We build welding equipment for sheet-metal shops that make switchgear doors, machine covers and front panels. They now set threaded studs by hand, one size at a time, and want a three-head CNC gantry stud welding machine.

1. Work: steel sheet up to 2000 x 1250 mm, 1 to 8 mm thick. Each head must reach the whole sheet, except right beside whatever holds it down. The table bears 200 kg.
2. Studs: ISO 13918 type PT, M6, 16, 20 and 25 mm long, all three lengths in one set-up. Other threads must be possible later by changing tooling only.
3. Pace and place: 15 studs a minute at 300 mm spacing, each within 0.5 mm of its programmed place.
4. A missing stud must never lead to a discharge on the customer's sheet.
5. Space: 4.6 m wide, 2.8 m deep and 2.5 m high, everything included except safety distances. Mass up to 1000 kg without work. Table between 700 and 950 mm above the floor, loaded by hand from the front.
6. Supply: 400 V three-phase, 16 A; air at 6 bar. Indoors, with weld spatter and sheet-metal dust.
7. Safety: no fixed fence on the loading side. The machine must stop before anyone can reach it, and must not restart by itself. Electrical equipment to IEC 60204-1.
8. Volume 40 a year, built to order. Works cost no more than 30,000 euros each.
9. We are a medium-sized machine builder. We turn, mill, grind, saw, weld and assemble. Laser cutting, folding, coating, casting, forging, moulding, extrusion and hardening can all be bought nearby, and so can standard automation parts.

**Design reasoning**

**What the sheet and the pace ask for**

Fifteen studs a minute leaves 4 s for each. At 500 mm/s a 300 mm step takes about 0.7 s, and an 80 mm lift at 250 mm/s takes 0.32 s each way, so motion uses about 1.3 s. Recharging is slower. A 132 mF unit at 200 V stores 2640 J, which takes at least 3.3 s at 800 W. It runs during the travel, and each head has its own unit.

The heads stand side by side at 84 mm pitch. For all three to cover 2000 mm, the carriage must travel 2000 + 2 x 84 = 2168 mm. I give it 2400 mm, and the bridge 1400 mm.

**The bridge moves and the sheet lies still**

A fixed bridge over a moving table is the usual alternative. A 1250 mm table that travels 1250 mm sweeps 2.5 m of the 2.8 m depth. That leaves 0.3 m for clamps, buffers and stud feeders, and the table's front edge would run at the loader. So the table is fixed and a portal travels over it. The room under the table takes the cabinet and welding units.

**A frame of slotted bar, a table of planks**

A welded steel frame needs stress relief and large machined faces, which is dear at 40 a year. I use sawn 6063 profile on a 40 mm grid, screwed into its own cores. Its slots also hold covers, trays and valves.

A 15 mm steel plate for the 2828 x 1940 mm table would weigh about 645 kg, too much of the 1000 kg allowed. Fourteen hollow aluminium planks weigh about 109 kg and bring clamping slots at 101 mm pitch. Put the full 2000 N on one plank, midway in the 1080 mm between the front bearer and the centre bearer. The moment is 540 N m, the stress about 60 MPa and the sag 3 mm. The light rail between those bearers has no centre leg, because the cabinet stands there, so I don't count on it. A full-size 8 mm sheet spreads over ten planks and bends them about 0.1 mm.

**One motor for both ends of the bridge**

A 25 mm ball screw with 25 mm lead needs 1200 rev/min for 500 mm/s, but over the 2.8 m that the carriage needs it whirls at about 500. Toothed belts have no such limit. I choose AT10 steel-cord belts, 32 wide, on 15-tooth pulleys: 150 mm a turn, so 200 rev/min, or 2000 at the motor behind a 10:1 gearbox.

The 2.39 N m servo gives 2.39 x 10 x 0.95 / 0.0239 m = 950 N, and 1570 N at the drive's torque limit. The moving mass, rotors included, is estimated at 170 kg, so rated pull gives 5.6 m/s². At the limit the gearbox delivers 37.5 N m against its 40, and the coupling is good for 52.

Two synchronised motors would cost a second servo, gearbox and drive. One motor and a 2820 mm cross shaft do the job. The 45/41 mm tube carries half the torque, and at rated pull its twist lets the right side lag by about 0.24 mm. That lag falls away as the bridge settles. The carriage uses the same drive set, larger than it needs, to keep one kind of part.

**Rails out of the spatter**

The bridge's size 25 rails hang under the side beams, inside folded covers. The carriage runs on two size 20 rails on the front of a 120 x 120 beam, behind fascias. A 14 mm rib on the saddle reaches out through a 23 mm slit. The beam has a second moment of about 720 cm⁴ over a 3128 mm span, so the 23.5 kg carriage bends it about 0.3 mm.

**Lifts that know only up and down**

Three servo lifts would add three motors and drives for two positions. A 25 mm air cylinder gives 245 N at 5 bar against a weld spring of at most 95 N. Each head stands 46 mm ahead of its cylinder. With the two blocks on its size 15 rail 95 mm apart, each sees about 46 N. A pilot check valve holds the head up if the air fails.

**The head and the missing stud**

A spring pushes a 25 mm hollow plunger down with 80 N, adjustable from 55 to 95 N. A stud stands 3 mm out of the collet, plus its 0.8 mm tip. With the lift down, an empty collet stays 1 mm clear of the sheet, so a loaded stud pushes the plunger back 2.8 mm of its 7. Without a stud no circuit closes, and the unit fires only when it senses one. The 2.8 mm also takes up the few tenths by which beam and table usually sag.

The head slides on two dowels to suit the sheet's thickness and is clamped by hand. A laminate plate insulates it. Two brass rings, 4 and 5 mm thick, go under or over the collet's flange and set it for 16, 20 or 25 mm studs. Air blows each stud in from the side, and a pin inside the plunger pushes it home.

**Leads, hoses and feeders**

Welding units on the carriage would add 42 kg to 23.5 kg. They stand on a shelf instead, and 25 mm² leads run through two cable chains. The price is long leads, which lower the peak current; whether M6 studs still weld soundly must be tested before release. Feeders stand on rubber mounts at the rear, where they are filled. Their hoses cross a swinging arm 1100 mm long.

**Keeping people out without a fence**

A 1500 mm light curtain runs round the machine over three mirror columns, set on site at the safety distance. Its receiver is fixed to the machine, and stands too near the bridge's rear end of travel. On a stop, both axes brake at their torque limit: 500 mm/s divided by 1570 N / 170 kg is 54 ms for the bridge. Power to the weld triggers goes at once; torque and air follow after 0.2 s. The clamps then spring open, but no axis moves again before a reset and a new start.

**Making forty a year**

Forty sets don't pay for casting or moulding tools. Brackets and covers are laser cut and folded, housings and plates milled from stock, and head parts turned. Only the plank, the apron along the table's front and the nut strips have extrusions of their own, because metres add up: the planks alone take about 1090 m a year. The pulleys' shafts are C45 with ground seats.

**Assembly and service**

The lower frame comes first, then the shelf and cabinet while the top is open. Side beams follow with their rails on, then belt drives, trucks and planks. The beam is fitted with its rails on the bench and lifted onto the uprights. Carriage and heads follow; hose arm, curtain post, welding units, feeders, clamps and leads come last.

Belts are tightened by two screws at each idler. The lower fascia comes off in halves, each while the carriage stands before the other. A change of stud length takes only the collet nut off, but it moves the collet's tip, so the head's height must then be set again.

**Check against the brief**

1. Reach: met. All three heads share 2232 x 1400 mm, less the spots beside the four clamp jaws. Thickness: 8 mm met, as the jaws open to 11.5 mm; 1 mm missed, as the listed clamp cylinder's 10 mm stroke ends at 1.5 mm. It needs the 12 mm drawn. Table load: met by calculation, about 60 MPa against a yield of 170 MPa, and 3 mm in a plank with everything on it; the bearers add to the sag.
2. Three M6 lengths: the rings set all three; whether the 25 mm studs pass the 30° bend into the collet is to be tested. Smaller threads: to be tested, with their own collet, pin and feed piece. M8: missed by tooling alone, since its 9 mm flange doesn't pass the 8 mm bore of the feed hoses. Wider hoses, reducers, feed tubes and grommets must come with the M8 tooling. Three 12 mm hoses with a 10 mm bore make a bundle of 26 mm, which passes the hose guides' 34 mm eyes.
3. Pace: to be tested; recharging sets it. Place within 0.5 mm: to be tested. Gearbox play of 5 arcmin gives 0.035 mm; belt stretch and the cross shaft's lag come on top.
4. Missing stud: missed as it stands. The 1 mm gap prevents a discharge only while the sheet lies flat and the operator resets the head for each thickness and stud length. That is the weak point of hand setting. Each head needs a sensor that sees the stud in the raised collet, and the controller may trigger the unit only on its signal. It must never take the bare collet for a stud, though the rings move the collet's tip by up to 9 mm and a stud stands out only 3.8 mm; that, and whether it keeps working in the spatter, has to be tested.
5. Space: met by the machine itself, at about 4.29 x 2.48 x 2.27 m; the operator's desk, which plugs in at the rear, and the three mirror columns aren't drawn and come on top. Safety distances apart, they must fit into the 0.31 m left in width and the 0.32 m left in depth. Table height: met, 830 mm. Mass: estimated at 800 kg, to be weighed.
6. Supply: met, about 4.5 kW; the fullest phase carries 9.1 A for a drive at its limit, 3.5 for a welding unit and about 1 for feeder and 24 V, 13.6 A of 16. Spatter: to be tested. The rails and belts of bridge and carriage are covered toward the work; the slit and the three lift rails stay open, and there only the blocks' wipers help. Dust: missed at the cabinet, whose louvres and fan need filters.
7. Safety: missed at the rear as it stands. With the bridge at its rear end, the X motor comes within 59 mm of the curtain's beams. A hand at 2000 mm/s crosses that in 30 ms, and braking alone takes 54 ms. The receiver must stand further back. The other sides: to be tested on site, with the mirrors aligned and the stopping time measured. Restart: relay and controller wait for a reset and a new start, but a person can stand unseen in the 0.58 m between the bridge's right end and the beams; that gap needs a presence sensor. IEC 60204-1: missed by the main switch, whose handle sits 387 mm above the floor and must go up to at least 600; the rest is to be tested.
8. Cost: not costed; the parts list must first be priced against the 30,000 euros. Bar frame, single bridge motor, air lifts and shared drive parts serve it.

**Open points**

The model that follows doesn't have these changes yet:

- Stud sensors on the three heads: no release without them. The carriage's valve terminal has only two of its eight sensor inputs free, so it needs a ninth.
- Light curtain's receiver: no release before a deeper bracket holds it at the safety distance behind the X motor's rearmost place. The measured stopping time sets that distance, which the brief doesn't count in the depth.
- Operator's desk and mirror columns: their sizes must be settled before release.
- Cabinet filters, higher main switch, presence sensor on the right, clamp cylinders of 12 mm stroke: all needed for release.
- Wider feed line for M8: the buyer must say whether it counts as tooling; if not, the machine must have it from the start.

design.py (build123d, millimetres) builds the pieces and their assembly, and ends with product, the parts list, where each made piece names the folder of its shop programs. Its other words: bodies: what moves as one, the first standing still; joins: how the copies of a body hold; joints: a tree, each at 0 in the pose drawn; stops: copies that meet at the end of a range; couples: gears, screws, belts and cables; springs: their two ends; cables: drawn only; order: each copy with the way it comes from, and how far; show: about six seconds of the product at work; carries: the load of its use; yearly: how many are made in a year; spec: the ratings, loads, sizes and flows of such a product; drives: what moves each axis; tools: tool points with their payload; unit: two parts of one bought reducer or screw. Part 1 of 6:

FILE: design.py
"""Three-head CNC gantry stud welder. x runs along the bridge, y to the rear; the origin is the floor under the front left corner."""

import math
from collections import defaultdict, namedtuple
from contextlib import contextmanager
from functools import cache
from itertools import accumulate

from build123d import *


RIGHT, LEFT, BACK, FRONT, UP, DOWN = (1, 0, 0), (-1, 0, 0), (0, 1, 0), (0, -1, 0), (0, 0, 1), (0, 0, -1)
ON, UNDER = (Align.CENTER, Align.CENTER, Align.MIN), (Align.CENTER, Align.CENTER, Align.MAX)
CUT = Mode.SUBTRACT

# Threads: pitch, clearance hole, counterbore
PITCH = {3: 0.5, 4: 0.7, 5: 0.8, 6: 1, 8: 1.25, 10: 1.5, 16: 2}
CLEAR = {3: 3.4, 4: 4.5, 5: 5.5, 6: 6.6, 8: 9}
SINK = {4: 8, 5: 10, 6: 11, 8: 13.5}
WASHER_T, WASHER_SINK, NUT_H = 1.6, 13.5, 5.2  # M6
COUNTERSINK, SMALL_WASHER_T = 11.2, 0.8  # M5 to ISO 10642; M4
DOWEL, SMALL_DOWEL, TIGHT, SLIP = (6, 20), (4, 10), -0.02, 0.03  # dowels ISO 2338, and what their two holes differ by
G18, G18_PITCH = 9.73, 0.907  # air ports G1/8, ISO 228
WELD_D, PE_D = 11, 5  # leads of 25 mm2 and 6 mm2

# Slotted profile, slot 8 on a 40 grid
GRID, SLOT, LIP = 40, 8, 4.5
SLOT_DEEP, SLOT_WIDE, SLOT_FLOOR = 11, 20, 13.6
CORE, CORE_TAP, SKIN, WEB = 6.8, 24, 3, 3
SEAT = GRID - SLOT_DEEP  # from a joint face to the seat of its screw
HALF, POST = GRID / 2, 2 * GRID

# Frame
WIDTH, DEPTH, TABLE, SHEET_T = 3000, 2200, 830, 1.5
SPAN = WIDTH - 2 * POST
FOOT_Z, FOOT_PLATE = 50, 12
LEG_Z, RAIL_Z, SIDE_Z = FOOT_Z + FOOT_PLATE, 140, TABLE - 3 * GRID
SHELF_Z, BEARER_TOP, LINTEL_Z = RAIL_Z + POST, TABLE - GRID, SIDE_Z - GRID
MID_RAILS = (660, 1200)
BEARERS = (280, DEPTH / 2, DEPTH - 280)
MULLIONS = (1080, 1290, 2830)
PLANK_W, PLANKS, PLANK_L = 202, 14, BEARERS[-1] + HALF
PLANK_X = WIDTH / 2 - PLANK_W * PLANKS / 2
APRON_D, APRON_H, END_CAP = 60, 90, 4
APRON_X, APRON_L, APRON_CORES = POST + END_CAP, SPAN - 2 * END_CAP, [(-22, -37), (-22, 37)]
APRON_SCREWS = (300, 1150, WIDTH - 1150, WIDTH - 300)
STOP_BUTTONS, STOP_Z, STOP_SCREWS = (1020, WIDTH - 1020), TABLE - 43, ((-HALF, HALF), (HALF, -HALF))
LEAD_HOLE = (WIDTH / 2, SIDE_Z + GRID)  # for the stop buttons' lead
COVER_T, COVER_TOP, COVER_BOTTOM, DUCT_Y, DUCT_TOP = 2, 915, 635, 1900, 925
COVER_R, CABINET_R = 5, 4  # inside the long folds
COVER_SCREWS = [DUCT_Y / 2 + k * 300 for k in range(-2, 3)]
DUCT_SCREWS, GLANDS, GLAND_Z = (300, 1200, WIDTH - 1200, WIDTH - 300), (690, 1230, WIDTH - 1230, WIDTH - 690), 875
TRAY_X, TRAY_ARMS, TRAY_Z, TRAY_POST_TOP = -80, (660, 2080), SHELF_Z + POST, 730
TRAY_Y = TRAY_ARMS[0] - HALF
HOSE_POST_Y, HOSE_POST_TOP, ARM_L, ARM_TAIL, ARM_RANGE = DEPTH - POST, 1990, 1100, 50, (-180, 0)
FAR_POST_X, FAR_POST_TOP, OUTRIGGER_X = 3780, 2120, 2700
# The light curtain runs all round the machine: from the sender forward, over three mirror columns on the site's floor, and along the rear to the receiver.
CURTAIN_X, CURTAIN_Z, CURTAIN_L, RECEIVER_Y = FAR_POST_X + GRID, 270, 1500, 2360
SENDER_Y, CURTAIN_SCREWS, RESET_AT, RESET_SCREWS = 2235, (20, CURTAIN_L / 2, CURTAIN_L - 20), (2305, 1200), (-22, 22)

# Belt drives: AT10, 32 wide, 150 mm a turn, behind a 10:1 gearbox
BELT_PITCH, BELT_W, TEETH, RATIO = 10, 32, 15, 10
PITCH_R = TEETH * BELT_PITCH / 2 / math.pi
LAND_R, BACK_R, TOOTH_H = PITCH_R - 0.9, PITCH_R + 1.1, 2.5
AXLE_H, HOUSING_H, HOUSING_FRONT, HOUSING_BACK, POCKET_W, POCKET_L = 30, 60, 60, 70, 48, 66
BELT_WAY = 36  # the width of the belt's two grooves, and of the wall between them
BASE_SCREWS = [(x, z) for x in (42, 62) for z in (-HALF, HALF)]
FLANGE_SCREWS = [(x, y) for x in (-52, 52) for y in (-20, 20)]
BEARING_D, BEARING_W, JOURNAL, BEARING_Z = 42, 12, 20, 31  # bearing 6004
BEARING_SEAT, BEARING_LAND, WAVE_ROOM = BEARING_D + 0.01, 27, 1.5  # the outer rings slide in their H7 seats, against a wave spring in the cap
SHAFT_D, SHAFT_END, KEY_W, KEY_L, PULLEY_W = 24, 66, 8, 32, 39  # key DIN 6885 A
CAP_T, BELL_T, GEARBOX_L, ADAPTER_L, MOTOR_L, ENCODER_L, MOTOR_SQ = 8, 78, 104, 32, 162, 30, 80
GEARBOX_Z = GRID + BELL_T
MOTOR_Z = GEARBOX_Z + GEARBOX_L + ADAPTER_L
GEARBOX_PCD, MOTOR_PCD = 70, 90
AXLE_D, IDLER_BEARING_D, IDLER_BEARING_W, TENSION_Z, FORK_FRONT = 12, 28, 8, 32, 46  # bearing 6001
BELT_ARM_SCREWS, CLAMP_L, CLAMP_W, ARM_T = (-66, -22, 22, 66), 160, 54, 10
CLAMP_SCREWS = [(u, v) for u in BELT_ARM_SCREWS for v in (-21.5, 21.5)]
Y_PULLEY, Y_IDLER, X_PULLEY = 2050, 150, -185
MOTOR_NM, GEAR_YIELD, FEED = 2.39, 0.95, 500
TORQUE_LIMIT = 1.65  # set in the servo drives, to what the belt's teeth and the gearbox bear

# Profile rails to ISO 12090-1: the rail and its holes, then the block and its threads
Guide = namedtuple("Guide", "w h waist hole sink sunk top gap block_w block_l steel_l along across thread deep")
GUIDES = {15: Guide(15, 15, 11, 4.5, 7.5, 5.3, 28, 4.3, 34, 61.4, 39.4, 26, 26, 4, 5),
          20: Guide(20, 17.5, 14.6, 6, 9.5, 8.5, 30, 4.6, 44, 77.5, 50.5, 36, 32, 5, 6),
          25: Guide(23, 22, 16.6, 7, 11, 9, 40, 5.5, 48, 84, 58, 35, 35, 6, 8)}
Y_RAIL = dict(size=25, length=1880, holes=32, pitch=60)
X_RAIL = dict(size=20, length=2720, holes=46, pitch=60)
Z_RAIL = dict(size=15, length=260, holes=5, pitch=60)
STRIP_W, STRIP_T, TONGUE = 12, 5, (SLOT - 0.2, LIP - 0.5)
# End stops: the buffer and its thread, its height over the profile, the block's bolts, and the gap at the end of the travel
EndStop = namedtuple("EndStop", "buffer_d buffer_l thread high bolts overrun")
X_STOP, Y_STOP = EndStop(20, 20, 6, 38, (11, 29), 18), EndStop(40, 30, 8, 46.5, (9, 24, 39), 16)  # the Y pair takes the bridge's 21 J in 10 mm
STOP_W, STOP_T, STOP_FOOT, SWITCH_AT, SWITCH_H, SWITCH_GRIP = 30, 18, 10, 26, 16, 9
STRIKER_T, STRIKER_SCREWS = 8, (-11, 11)
TARGET_BACK, TARGET_GAP = 50, 2.8  # a limit switch sees a steel screw so far behind the leading edge

Y_RANGE, X_RANGE, LIFT = (-1275, 125), (-525, 1875), 80
BRIDGE_Y, Y_RAIL_X, Y_RAIL_MID, Y_BLOCKS = 1690, POST - HALF, 1040, (-220, 50)
TRUCK_X, TRUCK_T, TRUCK_L, TRUCK_FOOT_T, TRUCK_FOOT_Y = -14, 20, 200, 13, (-263, 93)
TRUCK_Z = SIDE_Z - GUIDES[25].top
TRUCK_TOP = TABLE + AXLE_H + BACK_R
TRUCK_ENDS, TRUCK_DOWELS = (TRUCK_FOOT_Y[0] - STRIKER_T, TRUCK_FOOT_Y[1] + STRIKER_T), (-40, 40)
TRUCK_FOOT_SCREWS, Y_TARGETS = (-80, 0, 80), (TRUCK_ENDS[0] + TARGET_BACK, TRUCK_ENDS[1] - TARGET_BACK)
UPRIGHT_X, UPRIGHT_Z, UPRIGHT_BOLTS = TRUCK_X - TRUCK_T / 2 - GRID, 590, [(y, z) for y in (-60, 60) for z in (720, 840)]
BEAM_Y, BEAM_Z, BEAM, BEAM_OVER = BRIDGE_Y - GRID, 1035, 3 * GRID, 255
BEAM_TOP, BEAM_REAR = BEAM_Z + BEAM, BEAM_Y + BEAM
X_RAILS_Z, X_BELT_Y = (BEAM_Z + HALF, BEAM_TOP - HALF), BEAM_REAR - GRID
FASCIA_Y, FASCIA_TOP, FASCIA_BOTTOM, SLIT, LOWER_OVER = 1598, 1288, 1015, (1125, 1148), 160
FASCIA_SCREWS, HOOD_T, HOOD_SCREWS = (100, 750, 1400), 3, [310 * k for k in range(-5, 6)]  # from the middle
RISER_X, RISER_SCREWS, BRACKET_T, BRACKET_SHEET = -235, (700, 940), 8, 3
CHAIN_W, CHAIN_H, CHAIN_SIDE, LINK, CHAIN_LINKS, CHAIN_R, BEND_LINKS = 120, 36, 12, 50, 3, 122, 6
# The lines lie side by side in three bays: weld leads | X motor, two earth leads, air | carriage lead, X encoder, two limit switches
CHAIN_BAYS, DIVIDER = ((WELD_D, WELD_D, WELD_D), (9, PE_D, PE_D, 8), (8, 7, 4, 4)), 2
CHAIN_BOLTS = [(30, side * (CHAIN_W - CHAIN_SIDE) / 2) for side in (-1, 1)]
Y_CHAIN_X, Y_CHAIN_FIX, Y_CHAIN_BEND = 0, 1000, 1900
X_CHAIN_Y, X_CHAIN_FIX, X_CHAIN_BEND, X_TRAY_Z, X_TRAY = BEAM_REAR + 75, 1280, 1930, 1078, (-100, 3100)
X_TRAY_SCREWS = [WIDTH / 2 + k * 750 for k in range(-2, 3)]

CARRIAGE_X, CARRIAGE_W, HEAD_PITCH, PLATE_T = 825, 260, 84, 15
HEADS = (-HEAD_PITCH, 0, HEAD_PITCH)
SADDLE_Y, SADDLE_Z, NECK, NECK_Z = BEAM_Y - GUIDES[20].top, 1029, (12, 14), 1135  # 6 under the hood's edge, which sags 1
SADDLE_TOP = BEAM_TOP + AXLE_H + BACK_R
X_BLOCKS, NECK_SCREWS, X_TARGETS = (-85, 85), (-115, -42, 42, 115), (TARGET_BACK - CARRIAGE_W / 2, CARRIAGE_W / 2 - TARGET_BACK)
NECK_DOWELS = (-100, 100)
PLATE_Y, PLATE_Z, DECK_Z, DECK_T = SADDLE_Y - 2 * PLATE_T - NECK[0], 985, 1300, 12
DECK_TOP = DECK_Z + DECK_T
Z_RAIL_MID, Z_BLOCKS, RAIL_SEAT = 1135, (1130, 1225), (GUIDES[15].w + 0.05, 2)  # each rail lies in a groove
SLIDE_Y, SLIDE_T, SLIDE_W, SLIDE_Z, SLIDE_SUNK = PLATE_Y + RAIL_SEAT[1] - GUIDES[15].top, 16, 80, (1047, 1276), 4.5
INSULATOR_T, INSULATOR_Z, INSULATOR_SCREWS = 12, (1050, 1175), [(x, z) for x in (-35, 35) for z in (1093, 1160)]
# A head is set to the work: with the lift down and the collet empty, it slides on two dowels until the collet rests on a gauge of COLLET_GAP.
HEIGHT_RANGE, COLLET_GAP, WAY_X, WAY_DEEP, WAY_DOWELS = (-5, 35), 1, 23, 4.5, (1095, 1165)  # for work 0.5 to 30 thick
CYLINDER_Y, CYLINDER_L, CYLINDER_PORTS = SLIDE_Y - SLIDE_T / 2, 144, (8.5, 135.5)
DECK_Y, DECK_BOLTS = (1515, 1780), (-110, -42, 42, 110)
MANIFOLD, MANIFOLD_BOLTS, MAST, MAST_TOP, MAST_BOLTS = (-60, 1670), (-55, 55), (60, 1630), 1570, [(x, 26) for x in (-25, 25)]
MAST_T, MAST_R = 6, 9
DECK_EARTH = (-100, 1745)
STOOL_X, STOOL_H, STOOL_BOLTS = (-60, 20), 60, [(x, 1752) for x in (-45, 5)]

# Head; heights are from the collet's tip. Collet, pin and feed piece are the tooling for M6 studs; other threads take their own.
# Two rings set the collet to the stud's length: both lie under its flange for 16, the thin one over it for 20 (as drawn), both over it for 25.
TIP_Z, HEAD_D, HEAD_FLAT, HEAD_BORE, SPIGOT_D = TABLE + SHEET_T + COLLET_GAP + LIFT, 60, 26, 34, 48
HEAD_Y = SLIDE_Y - SLIDE_T - INSULATOR_T - HEAD_FLAT
NOSE_Z, SPIGOT_Z, BODY_Z, CAP_Z, HEAD_TOP = 61, 126, 136, 264, 289
BODY_SCREWS, BODY_DOWELS, BODY_SUNK, NOSE_SCREW_Z = (170, 212), (146, 236), 8, 131
NOSE_D, NOSE_SLOT, NOSE_SLOT_Z, CAP_D = 58, 13, 88, 56
PLUNGER_D, PLUNGER_Z, PLUNGER_TOP, PLUNGE, TERMINAL_Z, TERMINAL_D, LUG_NUT = 25, 100, 312, 7, 292, 14, 7
LUG_Z = TERMINAL_Z + LUG_NUT
BUSH_L, BUSH_FLANGE, COLLAR_D, COLLAR_H, SPRING_SEAT = 28, (38, 3), 32, 6, 27
CAP_THREAD, CAP_PITCH, CAP_ENGAGED, CAP_GAP, CAP_LOCK_Z = 36, 1.5, 14, 3, 258  # the cap sets the spring's force, and a set screw locks it
COLLAR_Z, UPPER_BUSH_Z = SPIGOT_Z + BUSH_L, CAP_Z - CAP_ENGAGED - BUSH_L
# 80 N on the stud as drawn, 95 N with the cap screwed home, 55 N with it 5 further out
SPRING = dict(wire=2.8, outer=33, active_coils=4.5, free_length=75, fitted_length=UPPER_BUSH_Z - COLLAR_Z - COLLAR_H)
PISTON_D, STEM_D, PISTON_Z, CROWN_Z, PISTON_TOP, LOAD_STROKE, VENT_HOLE, DETENT_Z = 20, 14, 112, 188, 204, 80, (3, 117), 120
# 30 N to 18 N; the piston's stem keeps it 1.2 off the wall that the O-ring runs on
RETURN_SPRING = dict(wire=1.2, outer=17, active_coils=36, free_length=280, fitted_length=CROWN_Z - PISTON_Z)
PIN_D, PIN_STUB, PIN_NECK, CHAMBER_D, CHAMBER_TOP = 5, (4, 15), (3.2, 3.5), 11, 90
FEED_Z, FEED_ANGLE, FEED_TURN, FEED_BORE, FEED_FACE, FEED_FLATS, FEED_THREAD = 65, 30, -45, 8.5, 33, 24, 22
TUBE_D, TUBE_BORE, FEED_TUBE, TUBE_SCREW, REDUCER = 12, 8, (22, 104), 27, (21, 46, 20)  # reducer: across, long, depth of its sockets
STUD_D, STUD_L, STUD_OUT, STUD_TIP = 5.8, 20, 3, 0.8  # stud ISO 13918 PT M6 x 20, over its rolled thread
COLLET_L, COLLET_D, COLLET_SLIT, SLIT_END_D, COLLET_FLANGE, COLLET_THREAD = 60, 15, (0.8, 41), 1.6, (18.6, 43, 47), 20
THIN_RING, THICK_RING = 4, 5
FEED_FOOT, NUT_SEAT = COLLET_FLANGE[2] + THIN_RING, COLLET_FLANGE[1] - THICK_RING
FINGER_D, COLLET_BORE, GRIP_D, GRIP_L, RAMP, FUNNEL = 10.6, 8.2, STUD_D - 0.1, 4, 15, 30  # the stud's flange spreads the fingers on the ramp
GARTER_COIL, GARTER_WIRE, GARTER_ROOT, GARTER_Z, GARTER_W = 2.4, 0.45, 9.6, 5.5, 2.5  # a garter spring presses each finger on the stud with 12 N

# Cabinet, welding units, feeders and clamps
CABINET_X, CABINET_Y, CABINET_T, DOOR_Y = (MULLIONS[0] - HALF - 4, MULLIONS[-1] + HALF + 4), MID_RAILS[0] + HALF, 1.5, 3
BAYS = [(a + HALF + 2, b - HALF - 2) for a, b in zip(MULLIONS, MULLIONS[1:])]
DOOR_SCREWS = [[sum(BAYS[0]) / 2], [BAYS[1][0] + 40, sum(BAYS[1]) / 2, BAYS[1][1] - 40]]
DOOR_SCREW_Z, FLOOR_SCREWS = (SHELF_Z + 18, LINTEL_Z - 18), [(x, y) for x in (1150, 2760) for y in (60, MID_RAILS[0])]
LOUVRE, LOUVRE_GRID, LOUVRE_COUNT, LOUVRE_MID = (100, 12, 5), (150, 36), (9, 7), 395
SWITCH_Z, METER_Z, METER_SCREWS = 387, 291, ((-39, 0), (39, 0))
PANEL_X, PANEL_Z, PANEL, STAND_OFF = 1950, 445, (1200, 380, 6), 20
GEAR_POST_Y, GEAR_POST = 406, (60, 25)  # brings the switchgear within 300 of the door
SEAM_Y, SEAM_LAP = 306, 20
PANEL_SCREWS, DIN_RAIL, DIN_SCREWS = [(x, z) for x in (-570, 570) for z in (-170, 170)], (-200, 60, 700), (-300, 0, 300)
DRIVES_AT, FILTER_AT, BOARD_AT, BOARD, BOARD_HOLES = (280, 400), (520, 0), (-200, -100), (160, 80, 1.6), (150, 70)
FAN_AT, CABINET_PORT, PORT_D = (380, 470), (2670, 310), 100
PORT_CABLES = (4, 5, 7, 6, 5, 4), (6, 7, 9, 9, 7, 5), (5, 8, 13, 4, 9, 6), (6, 7, 9, 9, 7, 5), (4, 4, 8, 7, 4)  # diameters, row by row
PORT_PITCH = 12, 14
DRIVE_SCREW, FILTER_SCREW, FAN_PITCH, SWITCH_PITCH = 92, 70, 105, 48
WELDERS, WELDER_Y, WELDER = (232, 540, 848), 100, (215, 420, 238)
SHELF_T, FEEDERS, FEEDER_Y = 3, (1880, 2200, 2520), DEPTH - GRID  # the feeders stand on the rear rail, and are filled from behind
FEEDER_PLATE, FEEDER_PLATE_BOLTS = (300, 240, 10), [(x, y) for x in (-135, 135) for y in (-HALF, HALF)]
FEEDER_BOLTS = [(x, y) for x in (-70, 70) for y in (-70, 70)]
MOUNT_D, MOUNT_H, MOUNT_PLATE, MOUNT_STUD = 20, 20, 2, 18  # rubber mounts with two studs M6 keep the feeders' shaking out of the frame
TABLE_SLOTS = [PLANK_X + (k + 0.5) * PLANK_W / 2 for k in range(2 * PLANKS)]
CLAMPS, CLAMP_H, CLAMP_LIFT, CLAMP_BOLTS = [(3, 1390, 0), (3, 680, 0), (17, 1440, 180), (17, 770, 180)], 32, 10, (-30, 30)
CLAMP_BASE, CLAMP_BASE_T, CLAMP_SLOT = [(20, 25), (2, 70), (-14, 70), (-30, 40), (-114, 40)], 6, (-100, 5)  # half of its outline
CLAMP_FLOOR, CYLINDER_SCREWS = CLAMP_BASE_T + 2, ((13, -13), (-13, 13))
ROD_TOP, JAW, JAW_T = CLAMP_BASE_T + CLAMP_H + 4, (-12, 25, 40), 10
SHEET_STOP_D, SHEET_STOP_H = 44, 10
SHEET = (TABLE_SLOTS[3] + SHEET_STOP_D / 2, TABLE_SLOTS[17] - SHEET_STOP_D / 2), (620, 1560)
SHEET_STOPS = [(6, SHEET[1][1] + SHEET_STOP_D / 2), (14, SHEET[1][1] + SHEET_STOP_D / 2), (3, 1035)]


def at(point, z=UP, x=None):
    """A place at point whose z axis, and x axis if given, point so."""
    return Location(Plane(point, x or (RIGHT if abs(Vector(z).X) < 0.5 else BACK), z))


def along_x(x, y, z):
    return at((x, y, z), RIGHT, BACK)


def along_y(x, y, z):
    return at((x, y, z), BACK, LEFT)


def spaced(count, pitch):
    return [(k - (count - 1) / 2) * pitch for k in range(count)]


def grid(a, b):
    return [(u, v) for u in (-a / 2, a / 2) for v in (-b / 2, b / 2)]


def block(xs, ys, zs, mode=Mode.ADD):
    """A box between two values on each axis."""
    with Locations((sum(xs) / 2, sum(ys) / 2, sum(zs) / 2)):
        Box(abs(xs[1] - xs[0]), abs(ys[1] - ys[0]), abs(zs[1] - zs[0]), mode=mode)


def disc(d, z0, z1, mode=Mode.ADD):
    with Locations((0, 0, min(z0, z1))):
        Cylinder(d / 2, abs(z1 - z0), align=ON, mode=mode)


def drilled(d, depth):
    Cylinder(d / 2, depth, align=UNDER, mode=CUT)


def tapped(size, depth, pitch=None):
    """A blind thread, drilled three pitches deeper."""
    pitch = pitch or PITCH[size]
    drilled(size, depth)
    drilled(round(size - pitch + 0.01, 1), depth + 3 * pitch)


def counterbored(size, depth, sunk):
    drilled(CLEAR[size], depth)
    drilled(SINK[size], sunk)


def countersunk(depth):
    drilled(CLEAR[5], depth)
    Cone(CLEAR[5] / 2, COUNTERSINK / 2, (COUNTERSINK - CLEAR[5]) / 2, align=UNDER, mode=CUT)


def dowel_seat(d, length):
    """Blind, for half of a dowel that is pressed in."""
    drilled(d + TIGHT, length / 2 + 1)


def lead_in(d):
    Cone(d / 2, d / 2 + 0.5, 0.5, align=UNDER, mode=CUT)


def half_section(outside, inside=()):
    """For a turned piece: outside and inside are (diameter, z) from the bottom up."""
    inside = inside or [(0, outside[0][1]), (0, outside[-1][1])]
    with BuildSketch(Plane.XZ) as half:
        Polygon(*[(d / 2, z) for d, z in [*outside, *inside[::-1]]], align=None)
    return half.sketch


def turned(outside, inside=()):
    with BuildPart() as piece:
        revolve(half_section(outside, inside), Axis.Z)
    return piece.part


def folded(plane, line, t, r=None):
    """The section of a folded sheet: line runs along its middle; the inside radius is r, or one thickness."""
    with BuildSketch(plane) as strip:
        with BuildLine():
            FilletPolyline(*line, radius=(r or t) + t / 2)
        trace(line_width=t)
    return strip.sketch


# ---------------------------------------------------------------- slotted profiles

T_SLOT = [(SLOT / 2, 1), (-SLOT / 2, 1), (-SLOT / 2, -LIP), (-SLOT_WIDE / 2, -LIP), (-SLOT_WIDE / 2, (SLOT_WIDE - SLOT_FLOOR) / 2 - SLOT_DEEP),
          (-SLOT_FLOOR / 2, -SLOT_DEEP),
          (SLOT_FLOOR / 2, -SLOT_DEEP), (SLOT_WIDE / 2, (SLOT_WIDE - SLOT_FLOOR) / 2 - SLOT_DEEP), (SLOT_WIDE / 2, -LIP), (SLOT / 2, -LIP)]


@cache
def section(across, high):
    """A profile of so many 40 mm cells: a slot to each outer face of a cell, a core bore in it, and a hollow between the cells."""
    w, h = across * GRID, high * GRID
    neck, waist = HALF - SLOT_WIDE / 2 - WEB, SLOT_DEEP
    with BuildSketch() as profile:
        RectangleRounded(w, h, 3)
        for turn, cells, out in ((0, across, h / 2), (90, high, w / 2), (180, across, h / 2), (270, high, w / 2)):
            with Locations(*[Rot(0, 0, turn) * Pos(u, out) for u in spaced(cells, GRID)]):
                Polygon(*T_SLOT, align=None, mode=CUT)
            if cells > 1:
                deep = min(SEAT, out) + 1
                with Locations(*[Rot(0, 0, turn) * Pos(u, out) for u in spaced(cells - 1, GRID)]):
                    Polygon((neck, -SKIN), (-neck, -SKIN), (-neck, -9), (-waist, -13), (-waist, -deep), (waist, -deep), (waist, -13), (neck, -9), align=None,
                            mode=CUT)
        if min(across, high) > 1:
            Rectangle(w - 2 * SEAT, h - 2 * SEAT, mode=CUT)
        with Locations(*cores(across, high)):
            Circle(CORE / 2, mode=CUT)
    return profile.sketch


def cores(across, high):
    xs, ys = spaced(across, GRID), spaced(high, GRID)
    return [(x, y) for x in xs for y in ys if x in (xs[0], xs[-1]) or y in (ys[0], ys[-1])]


def bolt_seats(cells, bolts, **_):
    """For each bolt (size, way to the joint face, offset, z): its size, the place of its head, and the profile's thickness there."""
    for size, way, offset, z in bolts:
        thick = GRID * (cells[0] if way[0] else cells[1])
        side = Vector(0, offset, z) if way[0] else Vector(offset, 0, z)
        yield size, at(side + Vector(way) * (thick / 2 - SEAT), -Vector(way), UP), thick


PROFILE_SINK = {**SINK, 6: WASHER_SINK}


@cache
def stepped(size, sunk):
    """The room of a bolt whose head is sunk so deep."""
    return turned([(CLEAR[size], -SEAT), (CLEAR[size], 0), (PROFILE_SINK[size], 0), (PROFILE_SINK[size], sunk)])


@cache
def plug(d, depth):
    return turned([(d, -depth), (d, 0)])


def slotted(cells, length, bolts=(), taps=(), holes=()):
    """A length of profile along z, with cross holes for its bolts, and cores tapped M8 at the ends named in taps (0 or 1)."""
    with BuildPart() as bar:
        extrude(section(*cells), amount=length)
        cuts = [seat * stepped(size, thick - SEAT) for size, seat, thick in bolt_seats(cells, bolts)]
        cuts += [at((x, y, end * length), UP if end else DOWN) * plug(8, CORE_TAP) for end in taps for x, y in cores(*cells)]
        add(cuts + [place * plug(d, depth) for d, place, depth in holes], mode=CUT)
    return bar.part


PAIR = (-HALF, HALF)
STUB_BOLTS = [(8, FRONT, u, SPAN / 2 + u) for u in PAIR]
LEG = dict(cells=(2, 2), length=SIDE_Z - LEG_Z, taps=(0, 1), bolts=[(8, way, u, RAIL_Z - LEG_Z + z) for way, z in ((RIGHT, 60), (BACK, 20)) for u in PAIR])
STUB_LEG = dict(cells=(2, 2), length=RAIL_Z - LEG_Z, taps=(0, 1))
FRONT_RAIL = dict(cells=(2, 2), length=SPAN, taps=(0, 1), bolts=STUB_BOLTS + [(8, BACK, -HALF, x - POST) for x in MULLIONS])
REAR_RAIL = dict(cells=(2, 2), length=SPAN, taps=(0, 1), bolts=STUB_BOLTS)
SIDE_RAIL = dict(cells=(2, 2), length=DEPTH - 2 * POST, taps=(0, 1), bolts=[(8, LEFT, u, y - POST) for y in MID_RAILS for u in PAIR])
CROSS_RAIL = dict(cells=(1, 2), length=SPAN, taps=(0, 1))
TABLE_BEARER = dict(CROSS_RAIL, bolts=[(8, FRONT, 0, SPAN / 2 + u) for u in PAIR])
CENTRE_LEG = dict(cells=(2, 2), length=SIDE_Z - LEG_Z, taps=(0, 1))
FRONT_BEARER = dict(cells=(1, 3), length=SPAN, taps=(0, 1),
                    bolts=[(8, FRONT, 0, x - POST) for x in MULLIONS] + [(6, LEFT, GRID, x - POST) for x in APRON_SCREWS],
                    holes=[(12, at((HALF, LEAD_HOLE[1] - SIDE_Z - HALF, LEAD_HOLE[0] - POST), RIGHT), GRID)])
REAR_BEARER = dict(cells=(1, 3), length=SPAN, taps=(0, 1))
SIDE_BEAM = dict(cells=(2, 3), length=DEPTH, bolts=[(8, LEFT, u, y) for y in (HALF, *BEARERS, DEPTH - HALF) for u in (-GRID, 0)]
                 + [(8, FRONT, u, y) for y in (60, DEPTH - 60) for u in PAIR]
                 + [(5, LEFT, GRID, y) for y in (*COVER_SCREWS, DEPTH - COVER_SCREWS[0])])
MULLION = dict(cells=(1, 1), length=LINTEL_Z - SHELF_Z, taps=(0, 1))
TRAY_RAIL = dict(cells=(1, 2), length=DEPTH - TRAY_Y, bolts=[(8, LEFT, u, y - TRAY_Y) for y in TRAY_ARMS for u in PAIR] + [(8, BACK, 0, DEPTH - HALF - TRAY_Y)])
TRAY_ARM = dict(cells=(1, 2), length=POST - TRAY_X - HALF, taps=(0,), bolts=[(6, FRONT, 0, x - TRAY_X - HALF) for x in (20, 60)])
TRAY_POST = dict(cells=(1, 1), length=TRAY_POST_TOP - TRAY_Z, taps=(0,))
HOSE_POST = dict(cells=(2, 2), length=HOSE_POST_TOP - LINTEL_Z, taps=(1,), bolts=[(6, BACK, u, z) for u in PAIR for z in (20, 100)])
PIVOT_D, PIVOT_BUSH = 20, (23, 16.5, 30, 1.5)  # bush: outside, length, flange, its thickness
DOWEL_D, DOWEL_SEAT, DOWEL_R = 10, 9.97, 31
HOSE_ARM = dict(cells=(1, 1), length=ARM_L,
                holes=[(PIVOT_BUSH[0], at((0, HALF, ARM_TAIL), BACK), GRID), (DOWEL_SEAT, at((0, HALF, ARM_TAIL - DOWEL_R), BACK), GRID)])
FAR_POST = dict(cells=(2, 2), length=FAR_POST_TOP - LEG_Z, taps=(0,))
OUTRIGGER = dict(cells=(1, 2), length=FAR_POST_X + GRID - OUTRIGGER_X,
                 bolts=[(6, LEFT, u, x - OUTRIGGER_X) for x in (OUTRIGGER_X + GRID, WIDTH - POST - GRID, FAR_POST_X - HALF, FAR_POST_X + HALF) for u in PAIR])
UPRIGHT = dict(cells=(2, 4), length=BEAM_Z - UPRIGHT_Z, taps=(0, 1), bolts=[(8, RIGHT, y, z - UPRIGHT_Z) for y, z in UPRIGHT_BOLTS])
BRIDGE_BEAM = dict(cells=(3, 3), length=WIDTH + 2 * BEAM_OVER,
                   bolts=[(8, FRONT, u, BEAM_OVER + x + v) for x in (UPRIGHT_X, WIDTH - UPRIGHT_X) for v in PAIR for u in (-GRID, GRID)])


def make_leg():
    return slotted(**LEG)


def make_stub_leg():
    return slotted(**STUB_LEG)


def make_front_rail():
    return slotted(**FRONT_RAIL)


def make_rear_rail():
    return slotted(**REAR_RAIL)


def make_side_rail():
    return slotted(**SIDE_RAIL)


def make_cross_rail():
    return slotted(**CROSS_RAIL)


def make_table_bearer():
    return slotted(**TABLE_BEARER)


def make_centre_leg():
    return slotted(**CENTRE_LEG)


def make_front_bearer():
    return slotted(**FRONT_BEARER)


def make_rear_bearer():
    return slotted(**REAR_BEARER)


def make_side_beam():
    return slotted(**SIDE_BEAM)


def make_mullion():
    return slotted(**MULLION)


def make_tray_rail():
    return slotted(**TRAY_RAIL)


def make_tray_arm():
    return slotted(**TRAY_ARM)


def make_tray_post():
    return slotted(**TRAY_POST)


def make_hose_post():
    return slotted(**HOSE_POST)


def make_hose_arm():
    return slotted(**HOSE_ARM)


def make_far_post():
    return slotted(**FAR_POST)


def make_outrigger():
    return slotted(**OUTRIGGER)


def make_upright():
    return slotted(**UPRIGHT)


def make_bridge_beam():
    return slotted(**BRIDGE_BEAM)


PLANK_SEATS = [at((x, WEB - HALF, z), BACK, UP) for x, z in ((PLANK_W / 4, HALF), (-PLANK_W / 4, BEARERS[-1]))]  # on the ribs' floors


def plank_section():
    """A deck on two hollow ribs, each with a slot for the clamps."""
    with BuildSketch() as plank:
        with Locations((0, HALF - 2)):
            Rectangle(PLANK_W, 4)
        with GridLocations(PLANK_W / 2, 1, 2, 1):
            Rectangle(SLOT_WIDE + 2 * WEB, GRID)
            with Locations((0, HALF)):
                Polygon(*T_SLOT, align=None, mode=CUT)
            with Locations((0, (WEB - SLOT_DEEP - 4) / 2)):
                Rectangle(SLOT_WIDE, SEAT - 4 - WEB, mode=CUT)
    return plank.sketch


def make_table_plank():
    with BuildPart() as plank:
        extrude(plank_section(), amount=PLANK_L)
        with Locations(*[seat * Pos(0, 0, GRID - WEB) for seat in PLANK_SEATS]):
            counterbored(6, GRID, GRID - WEB)
    return plank.part


APRON_Z, APRON_RIB = TABLE - APRON_H / 2, 8
APRON_HOLES = [(22.5, at((-APRON_D / 2, STOP_Z - APRON_Z, x - APRON_X), LEFT), WEB) for x in STOP_BUTTONS]  # for 22 mm buttons, IEC 60947-5-1
APRON_HOLES += [(4, at((-APRON_D / 2, STOP_Z - APRON_Z + v, x - APRON_X + u), LEFT), APRON_RIB) for x in STOP_BUTTONS for u, v in STOP_SCREWS]
APRON_HOLES += [(12, at((APRON_D / 2, LEAD_HOLE[1] - APRON_Z, LEAD_HOLE[0] - APRON_X), RIGHT), WEB)]


def apron_section():
    slot = BEARER_TOP - HALF - APRON_Z
    with BuildSketch() as box:
        RectangleRounded(APRON_D, APRON_H, 3)
        Rectangle(APRON_D - 2 * WEB, APRON_H - 2 * WEB, mode=CUT)
        with Locations((APRON_D / 2 - (SLOT_DEEP + WEB) / 2, slot)):
            Rectangle(SLOT_DEEP + WEB, SLOT_WIDE + 2 * WEB)
        with Locations(Pos(APRON_D / 2, slot) * Rot(0, 0, -90)):
            Polygon(*T_SLOT, align=None, mode=CUT)
        with Locations(*[((APRON_RIB - APRON_D) / 2, STOP_Z - APRON_Z + v) for _, v in STOP_SCREWS]):  # for the buttons' threads
            Rectangle(APRON_RIB, 10)
        with Locations(*APRON_CORES):
            Rectangle(12, 12)
            Circle(CORE / 2, mode=CUT)
    return box.sketch


def make_apron():
    with BuildPart() as apron:
        extrude(apron_section(), amount=APRON_L)
        for d, place, depth in APRON_HOLES:
            with Locations(place):
                drilled(d, depth)
    return apron.part


def strip_section():
    """A tee that fills the slot's neck; y = 0 is the profile's face."""
    with BuildSketch() as tee:
        with Locations((0, -LIP)):
            Rectangle(STRIP_W, STRIP_T, align=(Align.CENTER, Align.MAX))
            Rectangle(*TONGUE, align=(Align.CENTER, Align.MIN))
    return tee.sketch


def nut_strip(size, length, holes, pitch):
    with BuildPart() as strip:
        extrude(Plane.YZ * strip_section(), amount=length / 2, both=True)
        with GridLocations(pitch, 1, holes, 1):
            drilled(GUIDES[size].thread, SLOT_DEEP)
    return strip.part


def make_y_nut_strip():
    return nut_strip(**Y_RAIL)


def make_x_nut_strip():
    return nut_strip(**X_RAIL)


# ---------------------------------------------------------------- sheet metal

def make_upper_side_cover():
    """Origin: the side beam's upper inner edge, at the middle of the cover."""
    t, high = COVER_T, COVER_TOP - TABLE
    with BuildPart() as cover:
        extrude(folded(Plane.XZ, [(t / 2, -34), (t / 2, high - t / 2), (5 - POST, high - t / 2)], t, COVER_R), amount=DUCT_Y / 2, both=True)
        with Locations(*[at((t, y - DUCT_Y / 2, -HALF), RIGHT) for y in COVER_SCREWS]):
            drilled(6.4, t)  # clinch nuts M5
    return cover.part


def make_lower_side_cover():
    """Origin: the side beam's lower inner edge, at the middle of the frame."""
    t, low = COVER_T, COVER_BOTTOM - SIDE_Z
    with BuildPart() as cover:
        extrude(folded(Plane.XZ, [(44, -t / 2), (10, -t / 2), (10, low + t / 2), (-POST, low + t / 2)], t, COVER_R), amount=DEPTH / 2 - POST - 16, both=True)
        with Locations(*[(30, y - DEPTH / 2, 0) for y in BEARERS]):
            drilled(CLEAR[6], t)
    return cover.part


def make_rear_duct():
    """Origin: the middle of its front edge, on the table."""
    t, high, deep = COVER_T, DUCT_TOP - TABLE, DEPTH - DUCT_Y
    with BuildPart() as duct:
        extrude(folded(Plane.YZ, [(t / 2, 0), (t / 2, high - t / 2), (deep + t / 2, high - t / 2), (deep + t / 2, -75)], t, COVER_R), amount=WIDTH / 2 - 2,
                both=True)
        for side in (-1, 1):  # round the belts and the side beams
            block((side * (SPAN / 2 - 18), side * WIDTH / 2), (0, COVER_R + 2 * t), (0, high), CUT)
            block((side * (SPAN / 2 - 4), side * WIDTH / 2), (deep, deep + t), (-75, 4), CUT)
        with Locations(*[at((x - WIDTH / 2, 0, GLAND_Z - TABLE), FRONT) for x in GLANDS]):
            drilled(25.5, t)
        with Locations(*[at((x - WIDTH / 2, deep + t, -GRID - HALF), BACK) for x in DUCT_SCREWS]):
            drilled(CLEAR[6], t)
        with BuildSketch():
            with Locations((-32, HOSE_POST_Y - DUCT_Y + GRID)):  # round the post and the hoses beside it, open to the rear
                RectangleRounded(POST + 68, 2 * POST + 4, 3)
        extrude(amount=high, both=True, mode=CUT)
    return duct.part


SHELF_X, SHELF_Y = (POST + 2, CABINET_X[0] - 4), (45, MID_RAILS[1] + HALF)
SHELF_SCREWS = [(x, y) for y in (60, *MID_RAILS) for x in (105, 1025)]


def make_shelf():
    """Takes the welding units, and their leads behind them. Origin: under its front left corner."""
    with BuildPart() as shelf:
        with BuildSketch():
            RectangleRounded(SHELF_X[1] - SHELF_X[0], SHELF_Y[1] - SHELF_Y[0], 4, align=Align.MIN)
        extrude(amount=SHELF_T)
        with Locations(*[(x - SHELF_X[0], y - SHELF_Y[0], SHELF_T) for x, y in SHELF_SCREWS]):
            drilled(CLEAR[6], SHELF_T)
    return shelf.part


TRAY_SCREWS = (720, 1380, 2040)


def make_y_chain_tray():
    """Origin: under its front left corner."""
    t, w, left = COVER_T, 300, TRAY_X - HALF
    with BuildPart() as tray:
        extrude(folded(Plane.XZ, [(0, t / 2), (w, t / 2), (w, -40)], t), amount=TRAY_ARMS[1] + HALF - TRAY_Y, dir=BACK)
        with Locations(*[(HALF, y - TRAY_Y, t) for y in TRAY_SCREWS], *[(Y_CHAIN_X - left + v, Y_CHAIN_FIX - TRAY_Y + u, t) for u, v in CHAIN_BOLTS]):
            drilled(CLEAR[6], t)
        with BuildSketch():  # where the cables come up
            with Locations((Y_CHAIN_X - left, Y_CHAIN_FIX - TRAY_Y - 80)):
                RectangleRounded(CHAIN_W - 16, 150, 12)
        extrude(amount=t, mode=CUT)
    return tray.part


SERVICE_SCREWS, REGULATOR_AT = [(x, z) for x in (TRAY_X, 60) for z in (340, 690)], (-10, 520)
DESK_SOCKET = (-30, 650)  # for the operator's desk


def make_service_panel():
    """Origin: on the frame's rear face, at the tray post's foot."""
    with BuildPart() as panel:
        block((-HALF, POST - TRAY_X), (0, COVER_T), (0, SIDE_Z - TRAY_Z))
        with Locations(*[at((x - TRAY_X, COVER_T, z - TRAY_Z), BACK) for x, z in SERVICE_SCREWS + [(REGULATOR_AT[0] + u, REGULATOR_AT[1]) for u in (-20, 0)]]):
            drilled(CLEAR[6], COVER_T)
        with Locations(at((DESK_SOCKET[0] - TRAY_X, COVER_T, DESK_SOCKET[1] - TRAY_Z), BACK)):
            drilled(25.5, COVER_T)
    return panel.part


def cabinet_notches(y0):
    """Takes the front edge back to y0, but for the two tongues between the mullions."""
    ends = [CABINET_X[0] - 1, *BAYS[0], *BAYS[1], CABINET_X[1] + 1]
    for a, b in zip(ends[::2], ends[1::2]):
        block((a - CABINET_X[0], b - CABINET_X[0]), (0, y0), (-50, 50), CUT)


def make_cabinet_floor():
    """Floor and back wall. Origin: on the frame's front face, under its left edge."""
    t, x0, high = CABINET_T, CABINET_X[0], LINTEL_Z - SHELF_Z
    with BuildPart() as floor:
        extrude(folded(Plane.YZ, [(DOOR_Y + t / 2, 30), (DOOR_Y + t / 2, t / 2), (CABINET_Y - t / 2, t / 2), (CABINET_Y - t / 2, high - t)], t, CABINET_R),
                amount=CABINET_X[1] - x0, dir=RIGHT)
        cabinet_notches(GRID + 2)
        with Locations(*[at((x - x0, DOOR_Y, DOOR_SCREW_Z[0] - SHELF_Z), FRONT) for bay in DOOR_SCREWS for x in bay]):
            drilled(6.4, t)  # clinch nuts M5
        with Locations(*[(x - x0, y, t) for x, y in FLOOR_SCREWS]):
            drilled(CLEAR[6], t)
        with Locations(at((CABINET_PORT[0] - x0, CABINET_Y, CABINET_PORT[1] - SHELF_Z), BACK)):
            drilled(PORT_D, t)
    return floor.part


def make_cabinet_roof():
    """Origin: on the frame's front face, on top of its left edge."""
    t, x0 = CABINET_T, CABINET_X[0]
    with BuildPart() as roof:
        extrude(folded(Plane.YZ, [(DOOR_Y + t / 2, -30), (DOOR_Y + t / 2, -t / 2), (CABINET_Y, -t / 2)], t, CABINET_R), amount=CABINET_X[1] - x0, dir=RIGHT)
        cabinet_notches(GRID + 2)
        with Locations(*[at((x - x0, DOOR_Y, DOOR_SCREW_Z[1] - LINTEL_Z), FRONT) for bay in DOOR_SCREWS for x in bay]):
            drilled(6.4, t)
        with Locations((LEAD_HOLE[0] - x0, 90, 0)):
            drilled(16, t)
    return roof.part


def cabinet_side():
    """Origin: on the frame's front face, under the cabinet's floor."""
    with BuildSketch(Plane.YZ) as side:
        with Locations((GRID + 2, CABINET_T)):
            Rectangle(CABINET_Y - CABINET_T - GRID - 2, LINTEL_Z - SHELF_Z - 2 * CABINET_T, align=Align.MIN)
        fillet(side.vertices().group_by(Axis.X)[-1].sort_by(Axis.Y)[0], CABINET_R)
    return side.sketch


def left_side(front, rear):
    with BuildPart() as side:
        extrude(cabinet_side(), amount=CABINET_T)
        block((0, CABINET_T), (front, rear), (0, LINTEL_Z), Mode.INTERSECT)
    return side.part


def make_cabinet_left_side():
    return left_side(SEAM_Y, CABINET_Y)


def make_cabinet_left_front():
    """Laps behind the left side."""
    return left_side(0, SEAM_Y + SEAM_LAP)


def make_gear_post():
    """Its feet are spot welded to floor and roof. Origin: behind the middle of its web, under the cabinet's floor."""
    t, (w, foot) = BRACKET_SHEET, GEAR_POST
    low, high = CABINET_T + t / 2, LINTEL_Z - SHELF_Z - CABINET_T - t / 2
    with BuildPart() as post:
        extrude(folded(Plane.YZ, [(foot, low), (-t / 2, low), (-t / 2, high), (foot, high)], t), amount=w / 2, both=True)
        with Locations(*[at((0, 0, PANEL_Z + z - SHELF_Z), BACK) for _, z in PANEL_SCREWS[:2]]):
            drilled(7.1, t)  # clinch stand-offs M5
    return post.part


def make_cabinet_right_side():
    with BuildPart() as side:
        extrude(cabinet_side(), amount=CABINET_T)
        with BuildSketch(Plane.YZ):  # the fan's grille
            with Locations((FAN_AT[0], FAN_AT[1] - SHELF_Z)):
                with GridLocations(1, 11, 1, 9):
                    SlotOverall(88, 7)
                with GridLocations(FAN_PITCH, FAN_PITCH, 2, 2):
                    Circle(CLEAR[4] / 2)
        extrude(amount=CABINET_T, mode=CUT)
    return side.part


DOOR_Z = (SHELF_Z + LINTEL_Z) / 2


def door_blank(bay):
    """Lies in its own xy, its outer face up, about its middle."""
    with BuildSketch() as blank:
        Rectangle(BAYS[bay][1] - BAYS[bay][0], LINTEL_Z - SHELF_Z - 4)
        with Locations(*[(x - sum(BAYS[bay]) / 2, z - DOOR_Z) for x in DOOR_SCREWS[bay] for z in DOOR_SCREW_Z]):
            Circle(CLEAR[5] / 2, mode=CUT)
    return blank.sketch


def louvre_hood():
    l, w, h = LOUVRE
    with BuildPart() as hood:
        with BuildSketch(Plane.YZ):
            Polygon((-w / 2, 0), (w / 2, 0), (-w / 2, h), align=None)
        extrude(amount=l / 2, both=True)
        with BuildSketch(Plane.XZ):
            Polygon((-l / 2, 0), (l / 2, 0), (l / 2 - h, h), (h - l / 2, h), align=None)
        extrude(amount=w, both=True, mode=Mode.INTERSECT)
        Box(l, w, CABINET_T, align=UNDER)
    return hood.part


DOOR_SLOT = 20


def make_cabinet_door():
    """Its lower holes are open slots: it stands on those screws, loosened, while the upper ones go in or out."""
    hood = louvre_hood()
    with BuildPart() as door:
        extrude(door_blank(1), amount=CABINET_T)
        with BuildSketch():
            with Locations(*[(x - sum(BAYS[1]) / 2, DOOR_SCREW_Z[0] - DOOR_Z - DOOR_SLOT / 2) for x in DOOR_SCREWS[1]]):
                SlotCenterToCenter(DOOR_SLOT, CLEAR[5], rotation=90)
        extrude(amount=CABINET_T, mode=CUT)
        with Locations((0, LOUVRE_MID - DOOR_Z, 0)):
            with GridLocations(*LOUVRE_GRID, *LOUVRE_COUNT):
                add(Pos(0, 0, CABINET_T) * hood)
                add(hood, mode=CUT)
    return door.part


def make_switch_panel():
    with BuildPart() as panel:
        extrude(door_blank(0), amount=CABINET_T)
        with BuildSketch():
            with Locations((0, SWITCH_Z - DOOR_Z)):
                Circle(6)
                with GridLocations(SWITCH_PITCH, 1, 2, 1):
                    Circle(CLEAR[4] / 2)
            with Locations((0, METER_Z - DOOR_Z)):
                Rectangle(68, 68)  # cut-out for a 72 mm instrument, IEC 61554
                with Locations(*METER_SCREWS):
                    Circle(CLEAR[3] / 2)
        extrude(amount=CABINET_T, mode=CUT)
    return panel.part


GEAR_SCREWS = [(DIN_RAIL[0] + u, DIN_RAIL[1]) for u in DIN_SCREWS] + [(x, z) for x in DRIVES_AT for z in (-DRIVE_SCREW, DRIVE_SCREW)]
GEAR_SCREWS += [(FILTER_AT[0], FILTER_AT[1] + z) for z in (-FILTER_SCREW, FILTER_SCREW)]
BOARD_PILLARS, BOARD_SUPPLY = [(u, v) for u in spaced(3, BOARD_HOLES[0] / 2) for v in spaced(2, BOARD_HOLES[1])], (72, -20)
BOARD_BANKS = (42, -20, -58)  # the middles of its plugs: carriage valves, table valves, triggers
BOARD_SCREWS = [(BOARD_AT[0] + u, BOARD_AT[1] + v) for u, v in BOARD_PILLARS]


def make_mounting_plate():
    """Lies in its own xy, its front face on z = 0."""
    with BuildPart() as plate:
        Box(*PANEL, align=UNDER)
        with Locations(*PANEL_SCREWS):
            drilled(CLEAR[5], PANEL[2])
        with Locations(*GEAR_SCREWS):
            drilled(5, PANEL[2])
        with Locations(*BOARD_SCREWS):
            drilled(3, PANEL[2])
    return plate.part


def make_upper_fascia():
    """A hood over the X belt; with the carriage on, it slides off to the right. Origin: the middle of the beam's upper rear edge."""
    t, front, top = HOOD_T, FASCIA_Y - BEAM_REAR, FASCIA_TOP - BEAM_TOP
    half = WIDTH / 2 + BEAM_OVER
    with BuildPart() as hood:
        extrude(folded(Plane.YZ, [(front + t / 2, SLIT[1] - BEAM_TOP), (front + t / 2, top - t / 2), (t / 2, top - t / 2), (t / 2, -34)], t, COVER_R),
                amount=half, both=True)
        block((-half, 145 - half), (-1, 5), (-40, 80), CUT)  # round the X drive
        with Locations(*[at((x, t, -HALF), BACK) for x in HOOD_SCREWS]):
            drilled(CLEAR[6], t)
    return hood.part


def lower_fascia(side):
    """One half, which comes off while the carriage stands before the other. Origin: the middle of the beam's lower rear edge."""
    t, front, low = COVER_T, FASCIA_Y - BEAM_REAR, FASCIA_BOTTOM - BEAM_Z
    half, seam = WIDTH / 2 + LOWER_OVER, 0.5
    with BuildPart() as fascia:
        extrude(folded(Plane.YZ.offset(side * seam),
                       [(front + t / 2, SLIT[0] - BEAM_Z), (front + t / 2, low + t / 2), (t / 2, low + t / 2), (t / 2, 34)], t, COVER_R),
                amount=half - seam, dir=(side, 0, 0))
        block((side * WIDTH / 2, side * half), (front - 1, 5), (low, low + COVER_R + t), CUT)  # round the upright
        block((side * WIDTH / 2, side * half), (-10, 5), (low, 40), CUT)
        with Locations(*[at((side * x, t, HALF), BACK) for x in FASCIA_SCREWS]):
            drilled(CLEAR[6], t)
    return fascia.part


def make_left_lower_fascia():
    return lower_fascia(-1)


def make_right_lower_fascia():
    return lower_fascia(1)


def make_x_chain_tray():
    """Origin: on the beam's rear face, under the tray's middle."""
    t, w = COVER_T, 2 * (X_CHAIN_Y - BEAM_REAR)
    with BuildPart() as tray:
        extrude(folded(Plane.YZ, [(t / 2, 38), (t / 2, t / 2), (w, t / 2), (w, -20)], t, COVER_R), amount=(X_TRAY[1] - X_TRAY[0]) / 2, both=True)
        with Locations(*[at((x - WIDTH / 2, t, BEAM_Z + BEAM / 2 - X_TRAY_Z), BACK) for x in X_TRAY_SCREWS]):
            drilled(CLEAR[6], t)
        with Locations(*[(X_CHAIN_FIX - WIDTH / 2 + u, w / 2 + v, t) for u, v in CHAIN_BOLTS]):
            drilled(CLEAR[6], t)
    return tray.part

def make_cable_riser():
    """A channel over the left upright's outer face. Origin: that face's middle, at the foot."""
    t, out, half, high = COVER_T, RISER_X - UPRIGHT_X + GRID, POST + COVER_T / 2, BEAM_Z - UPRIGHT_Z - 2
    with BuildPart() as riser:
        extrude(folded(Plane.XY, [(34, -half), (out, -half), (out, half), (34, half)], t), amount=high, dir=UP)
        with Locations(*[at((HALF, side * (POST + t), z - UPRIGHT_Z), (0, side, 0)) for side in (-1, 1) for z in RISER_SCREWS]):
            drilled(CLEAR[6], t)
        with BuildSketch(Plane.XZ.offset(-POST)):  # the cables' way out
            with Locations((out / 2, high)):
                RectangleRounded(110, 160, 10)
        extrude(amount=-t, mode=CUT)
    return riser.part


MAST_HOSES = (-22, 0, 22)


def make_hose_mast():
    """Origin: under its foot, below the middle of the upright leg."""
    t, high, reach = MAST_T, MAST_TOP - DECK_TOP, MAST[1] - HEAD_Y
    with BuildPart() as mast:
        extrude(folded(Plane.YZ, [(40, t / 2), (0, t / 2), (0, high - t / 2), (-reach - 20, high - t / 2)], t, MAST_R), amount=40, both=True)
        with Locations(*[(x, y, t) for x, y in MAST_BOLTS]):
            drilled(CLEAR[6], t)
        with Locations(*[(x, -reach, high) for x in MAST_HOSES]):
            drilled(16, t)
        with BuildSketch(Plane.XZ):
            with Locations((0, high / 2)):
                RectangleRounded(30, high - 70, 10)
        extrude(amount=t, both=True, mode=CUT)
    return mast.part


POST_SLOTS = [DEPTH - GRID + u for u in PAIR]


def make_curtain_bracket():
    """Carries sender, receiver and reset button, and closes the corner between them. Lies in its own xy; the origin is its foot, at the far post's middle."""
    holes = [(y, z) for y in (*POST_SLOTS, SENDER_Y, RECEIVER_Y) for z in CURTAIN_SCREWS] + [(RESET_AT[0], RESET_AT[1] - CURTAIN_Z + v) for v in RESET_SCREWS]
    slots = [(y, z) for y in (SENDER_Y, RECEIVER_Y) for z in CURTAIN_SCREWS[::2]]  # the middle screw locates each
    with BuildPart() as bracket:
        with BuildSketch():
            with Locations((5 - GRID, 0)):
                RectangleRounded(RECEIVER_Y + HALF - (DEPTH - POST + 5), CURTAIN_L, 4, align=Align.MIN)
            with Locations(*[(y - DEPTH + GRID, z) for y, z in holes if (y, z) not in slots]):
                Circle(CLEAR[6] / 2, mode=CUT)
            with Locations(*[(y - DEPTH + GRID, z) for y, z in slots]):
                SlotCenterToCenter(4, CLEAR[6], rotation=90, mode=CUT)
        extrude(amount=BRACKET_SHEET)
    return bracket.part


END_COVER_W = BEAM_OVER - LOWER_OVER


def make_beam_end_cover():
    """On the beam's front face, left of the lower fascia. Lies in its own xy, about its middle."""
    with BuildPart() as cover:
        with BuildSketch():
            RectangleRounded(END_COVER_W, BEAM, 3)
            with GridLocations(1, POST, 1, 2):
                Circle(CLEAR[6] / 2, mode=CUT)
        extrude(amount=COVER_T)
    return cover.part


def make_feeder_plate():
    with BuildPart() as plate:
        with BuildSketch():
            RectangleRounded(*FEEDER_PLATE[:2], 20)
            with Locations(*FEEDER_PLATE_BOLTS, *FEEDER_BOLTS):
                Circle(CLEAR[6] / 2, mode=CUT)
        extrude(amount=FEEDER_PLATE[2])
    return plate.part


def make_clamp_base():
    """Slides across the table's slots by their pitch, so that the jaw reaches any edge; its slanted ears lead the sheet in. Origin: under the cylinder."""
    with BuildPart() as base:
        with BuildSketch() as outline:
            Polygon(*CLAMP_BASE, *[(x, -y) for x, y in CLAMP_BASE[::-1]], align=None)
            fillet(outline.vertices(), 4)
            with Locations(*[(sum(CLAMP_SLOT) / 2, y) for y in CLAMP_BOLTS]):
                SlotCenterToCenter(CLAMP_SLOT[1] - CLAMP_SLOT[0], CLEAR[6], mode=CUT)
        extrude(amount=CLAMP_BASE_T)
        with Locations(*[at((x, y, 0), DOWN) for x, y in CYLINDER_SCREWS]):
            countersunk(CLAMP_BASE_T)
    return base.part
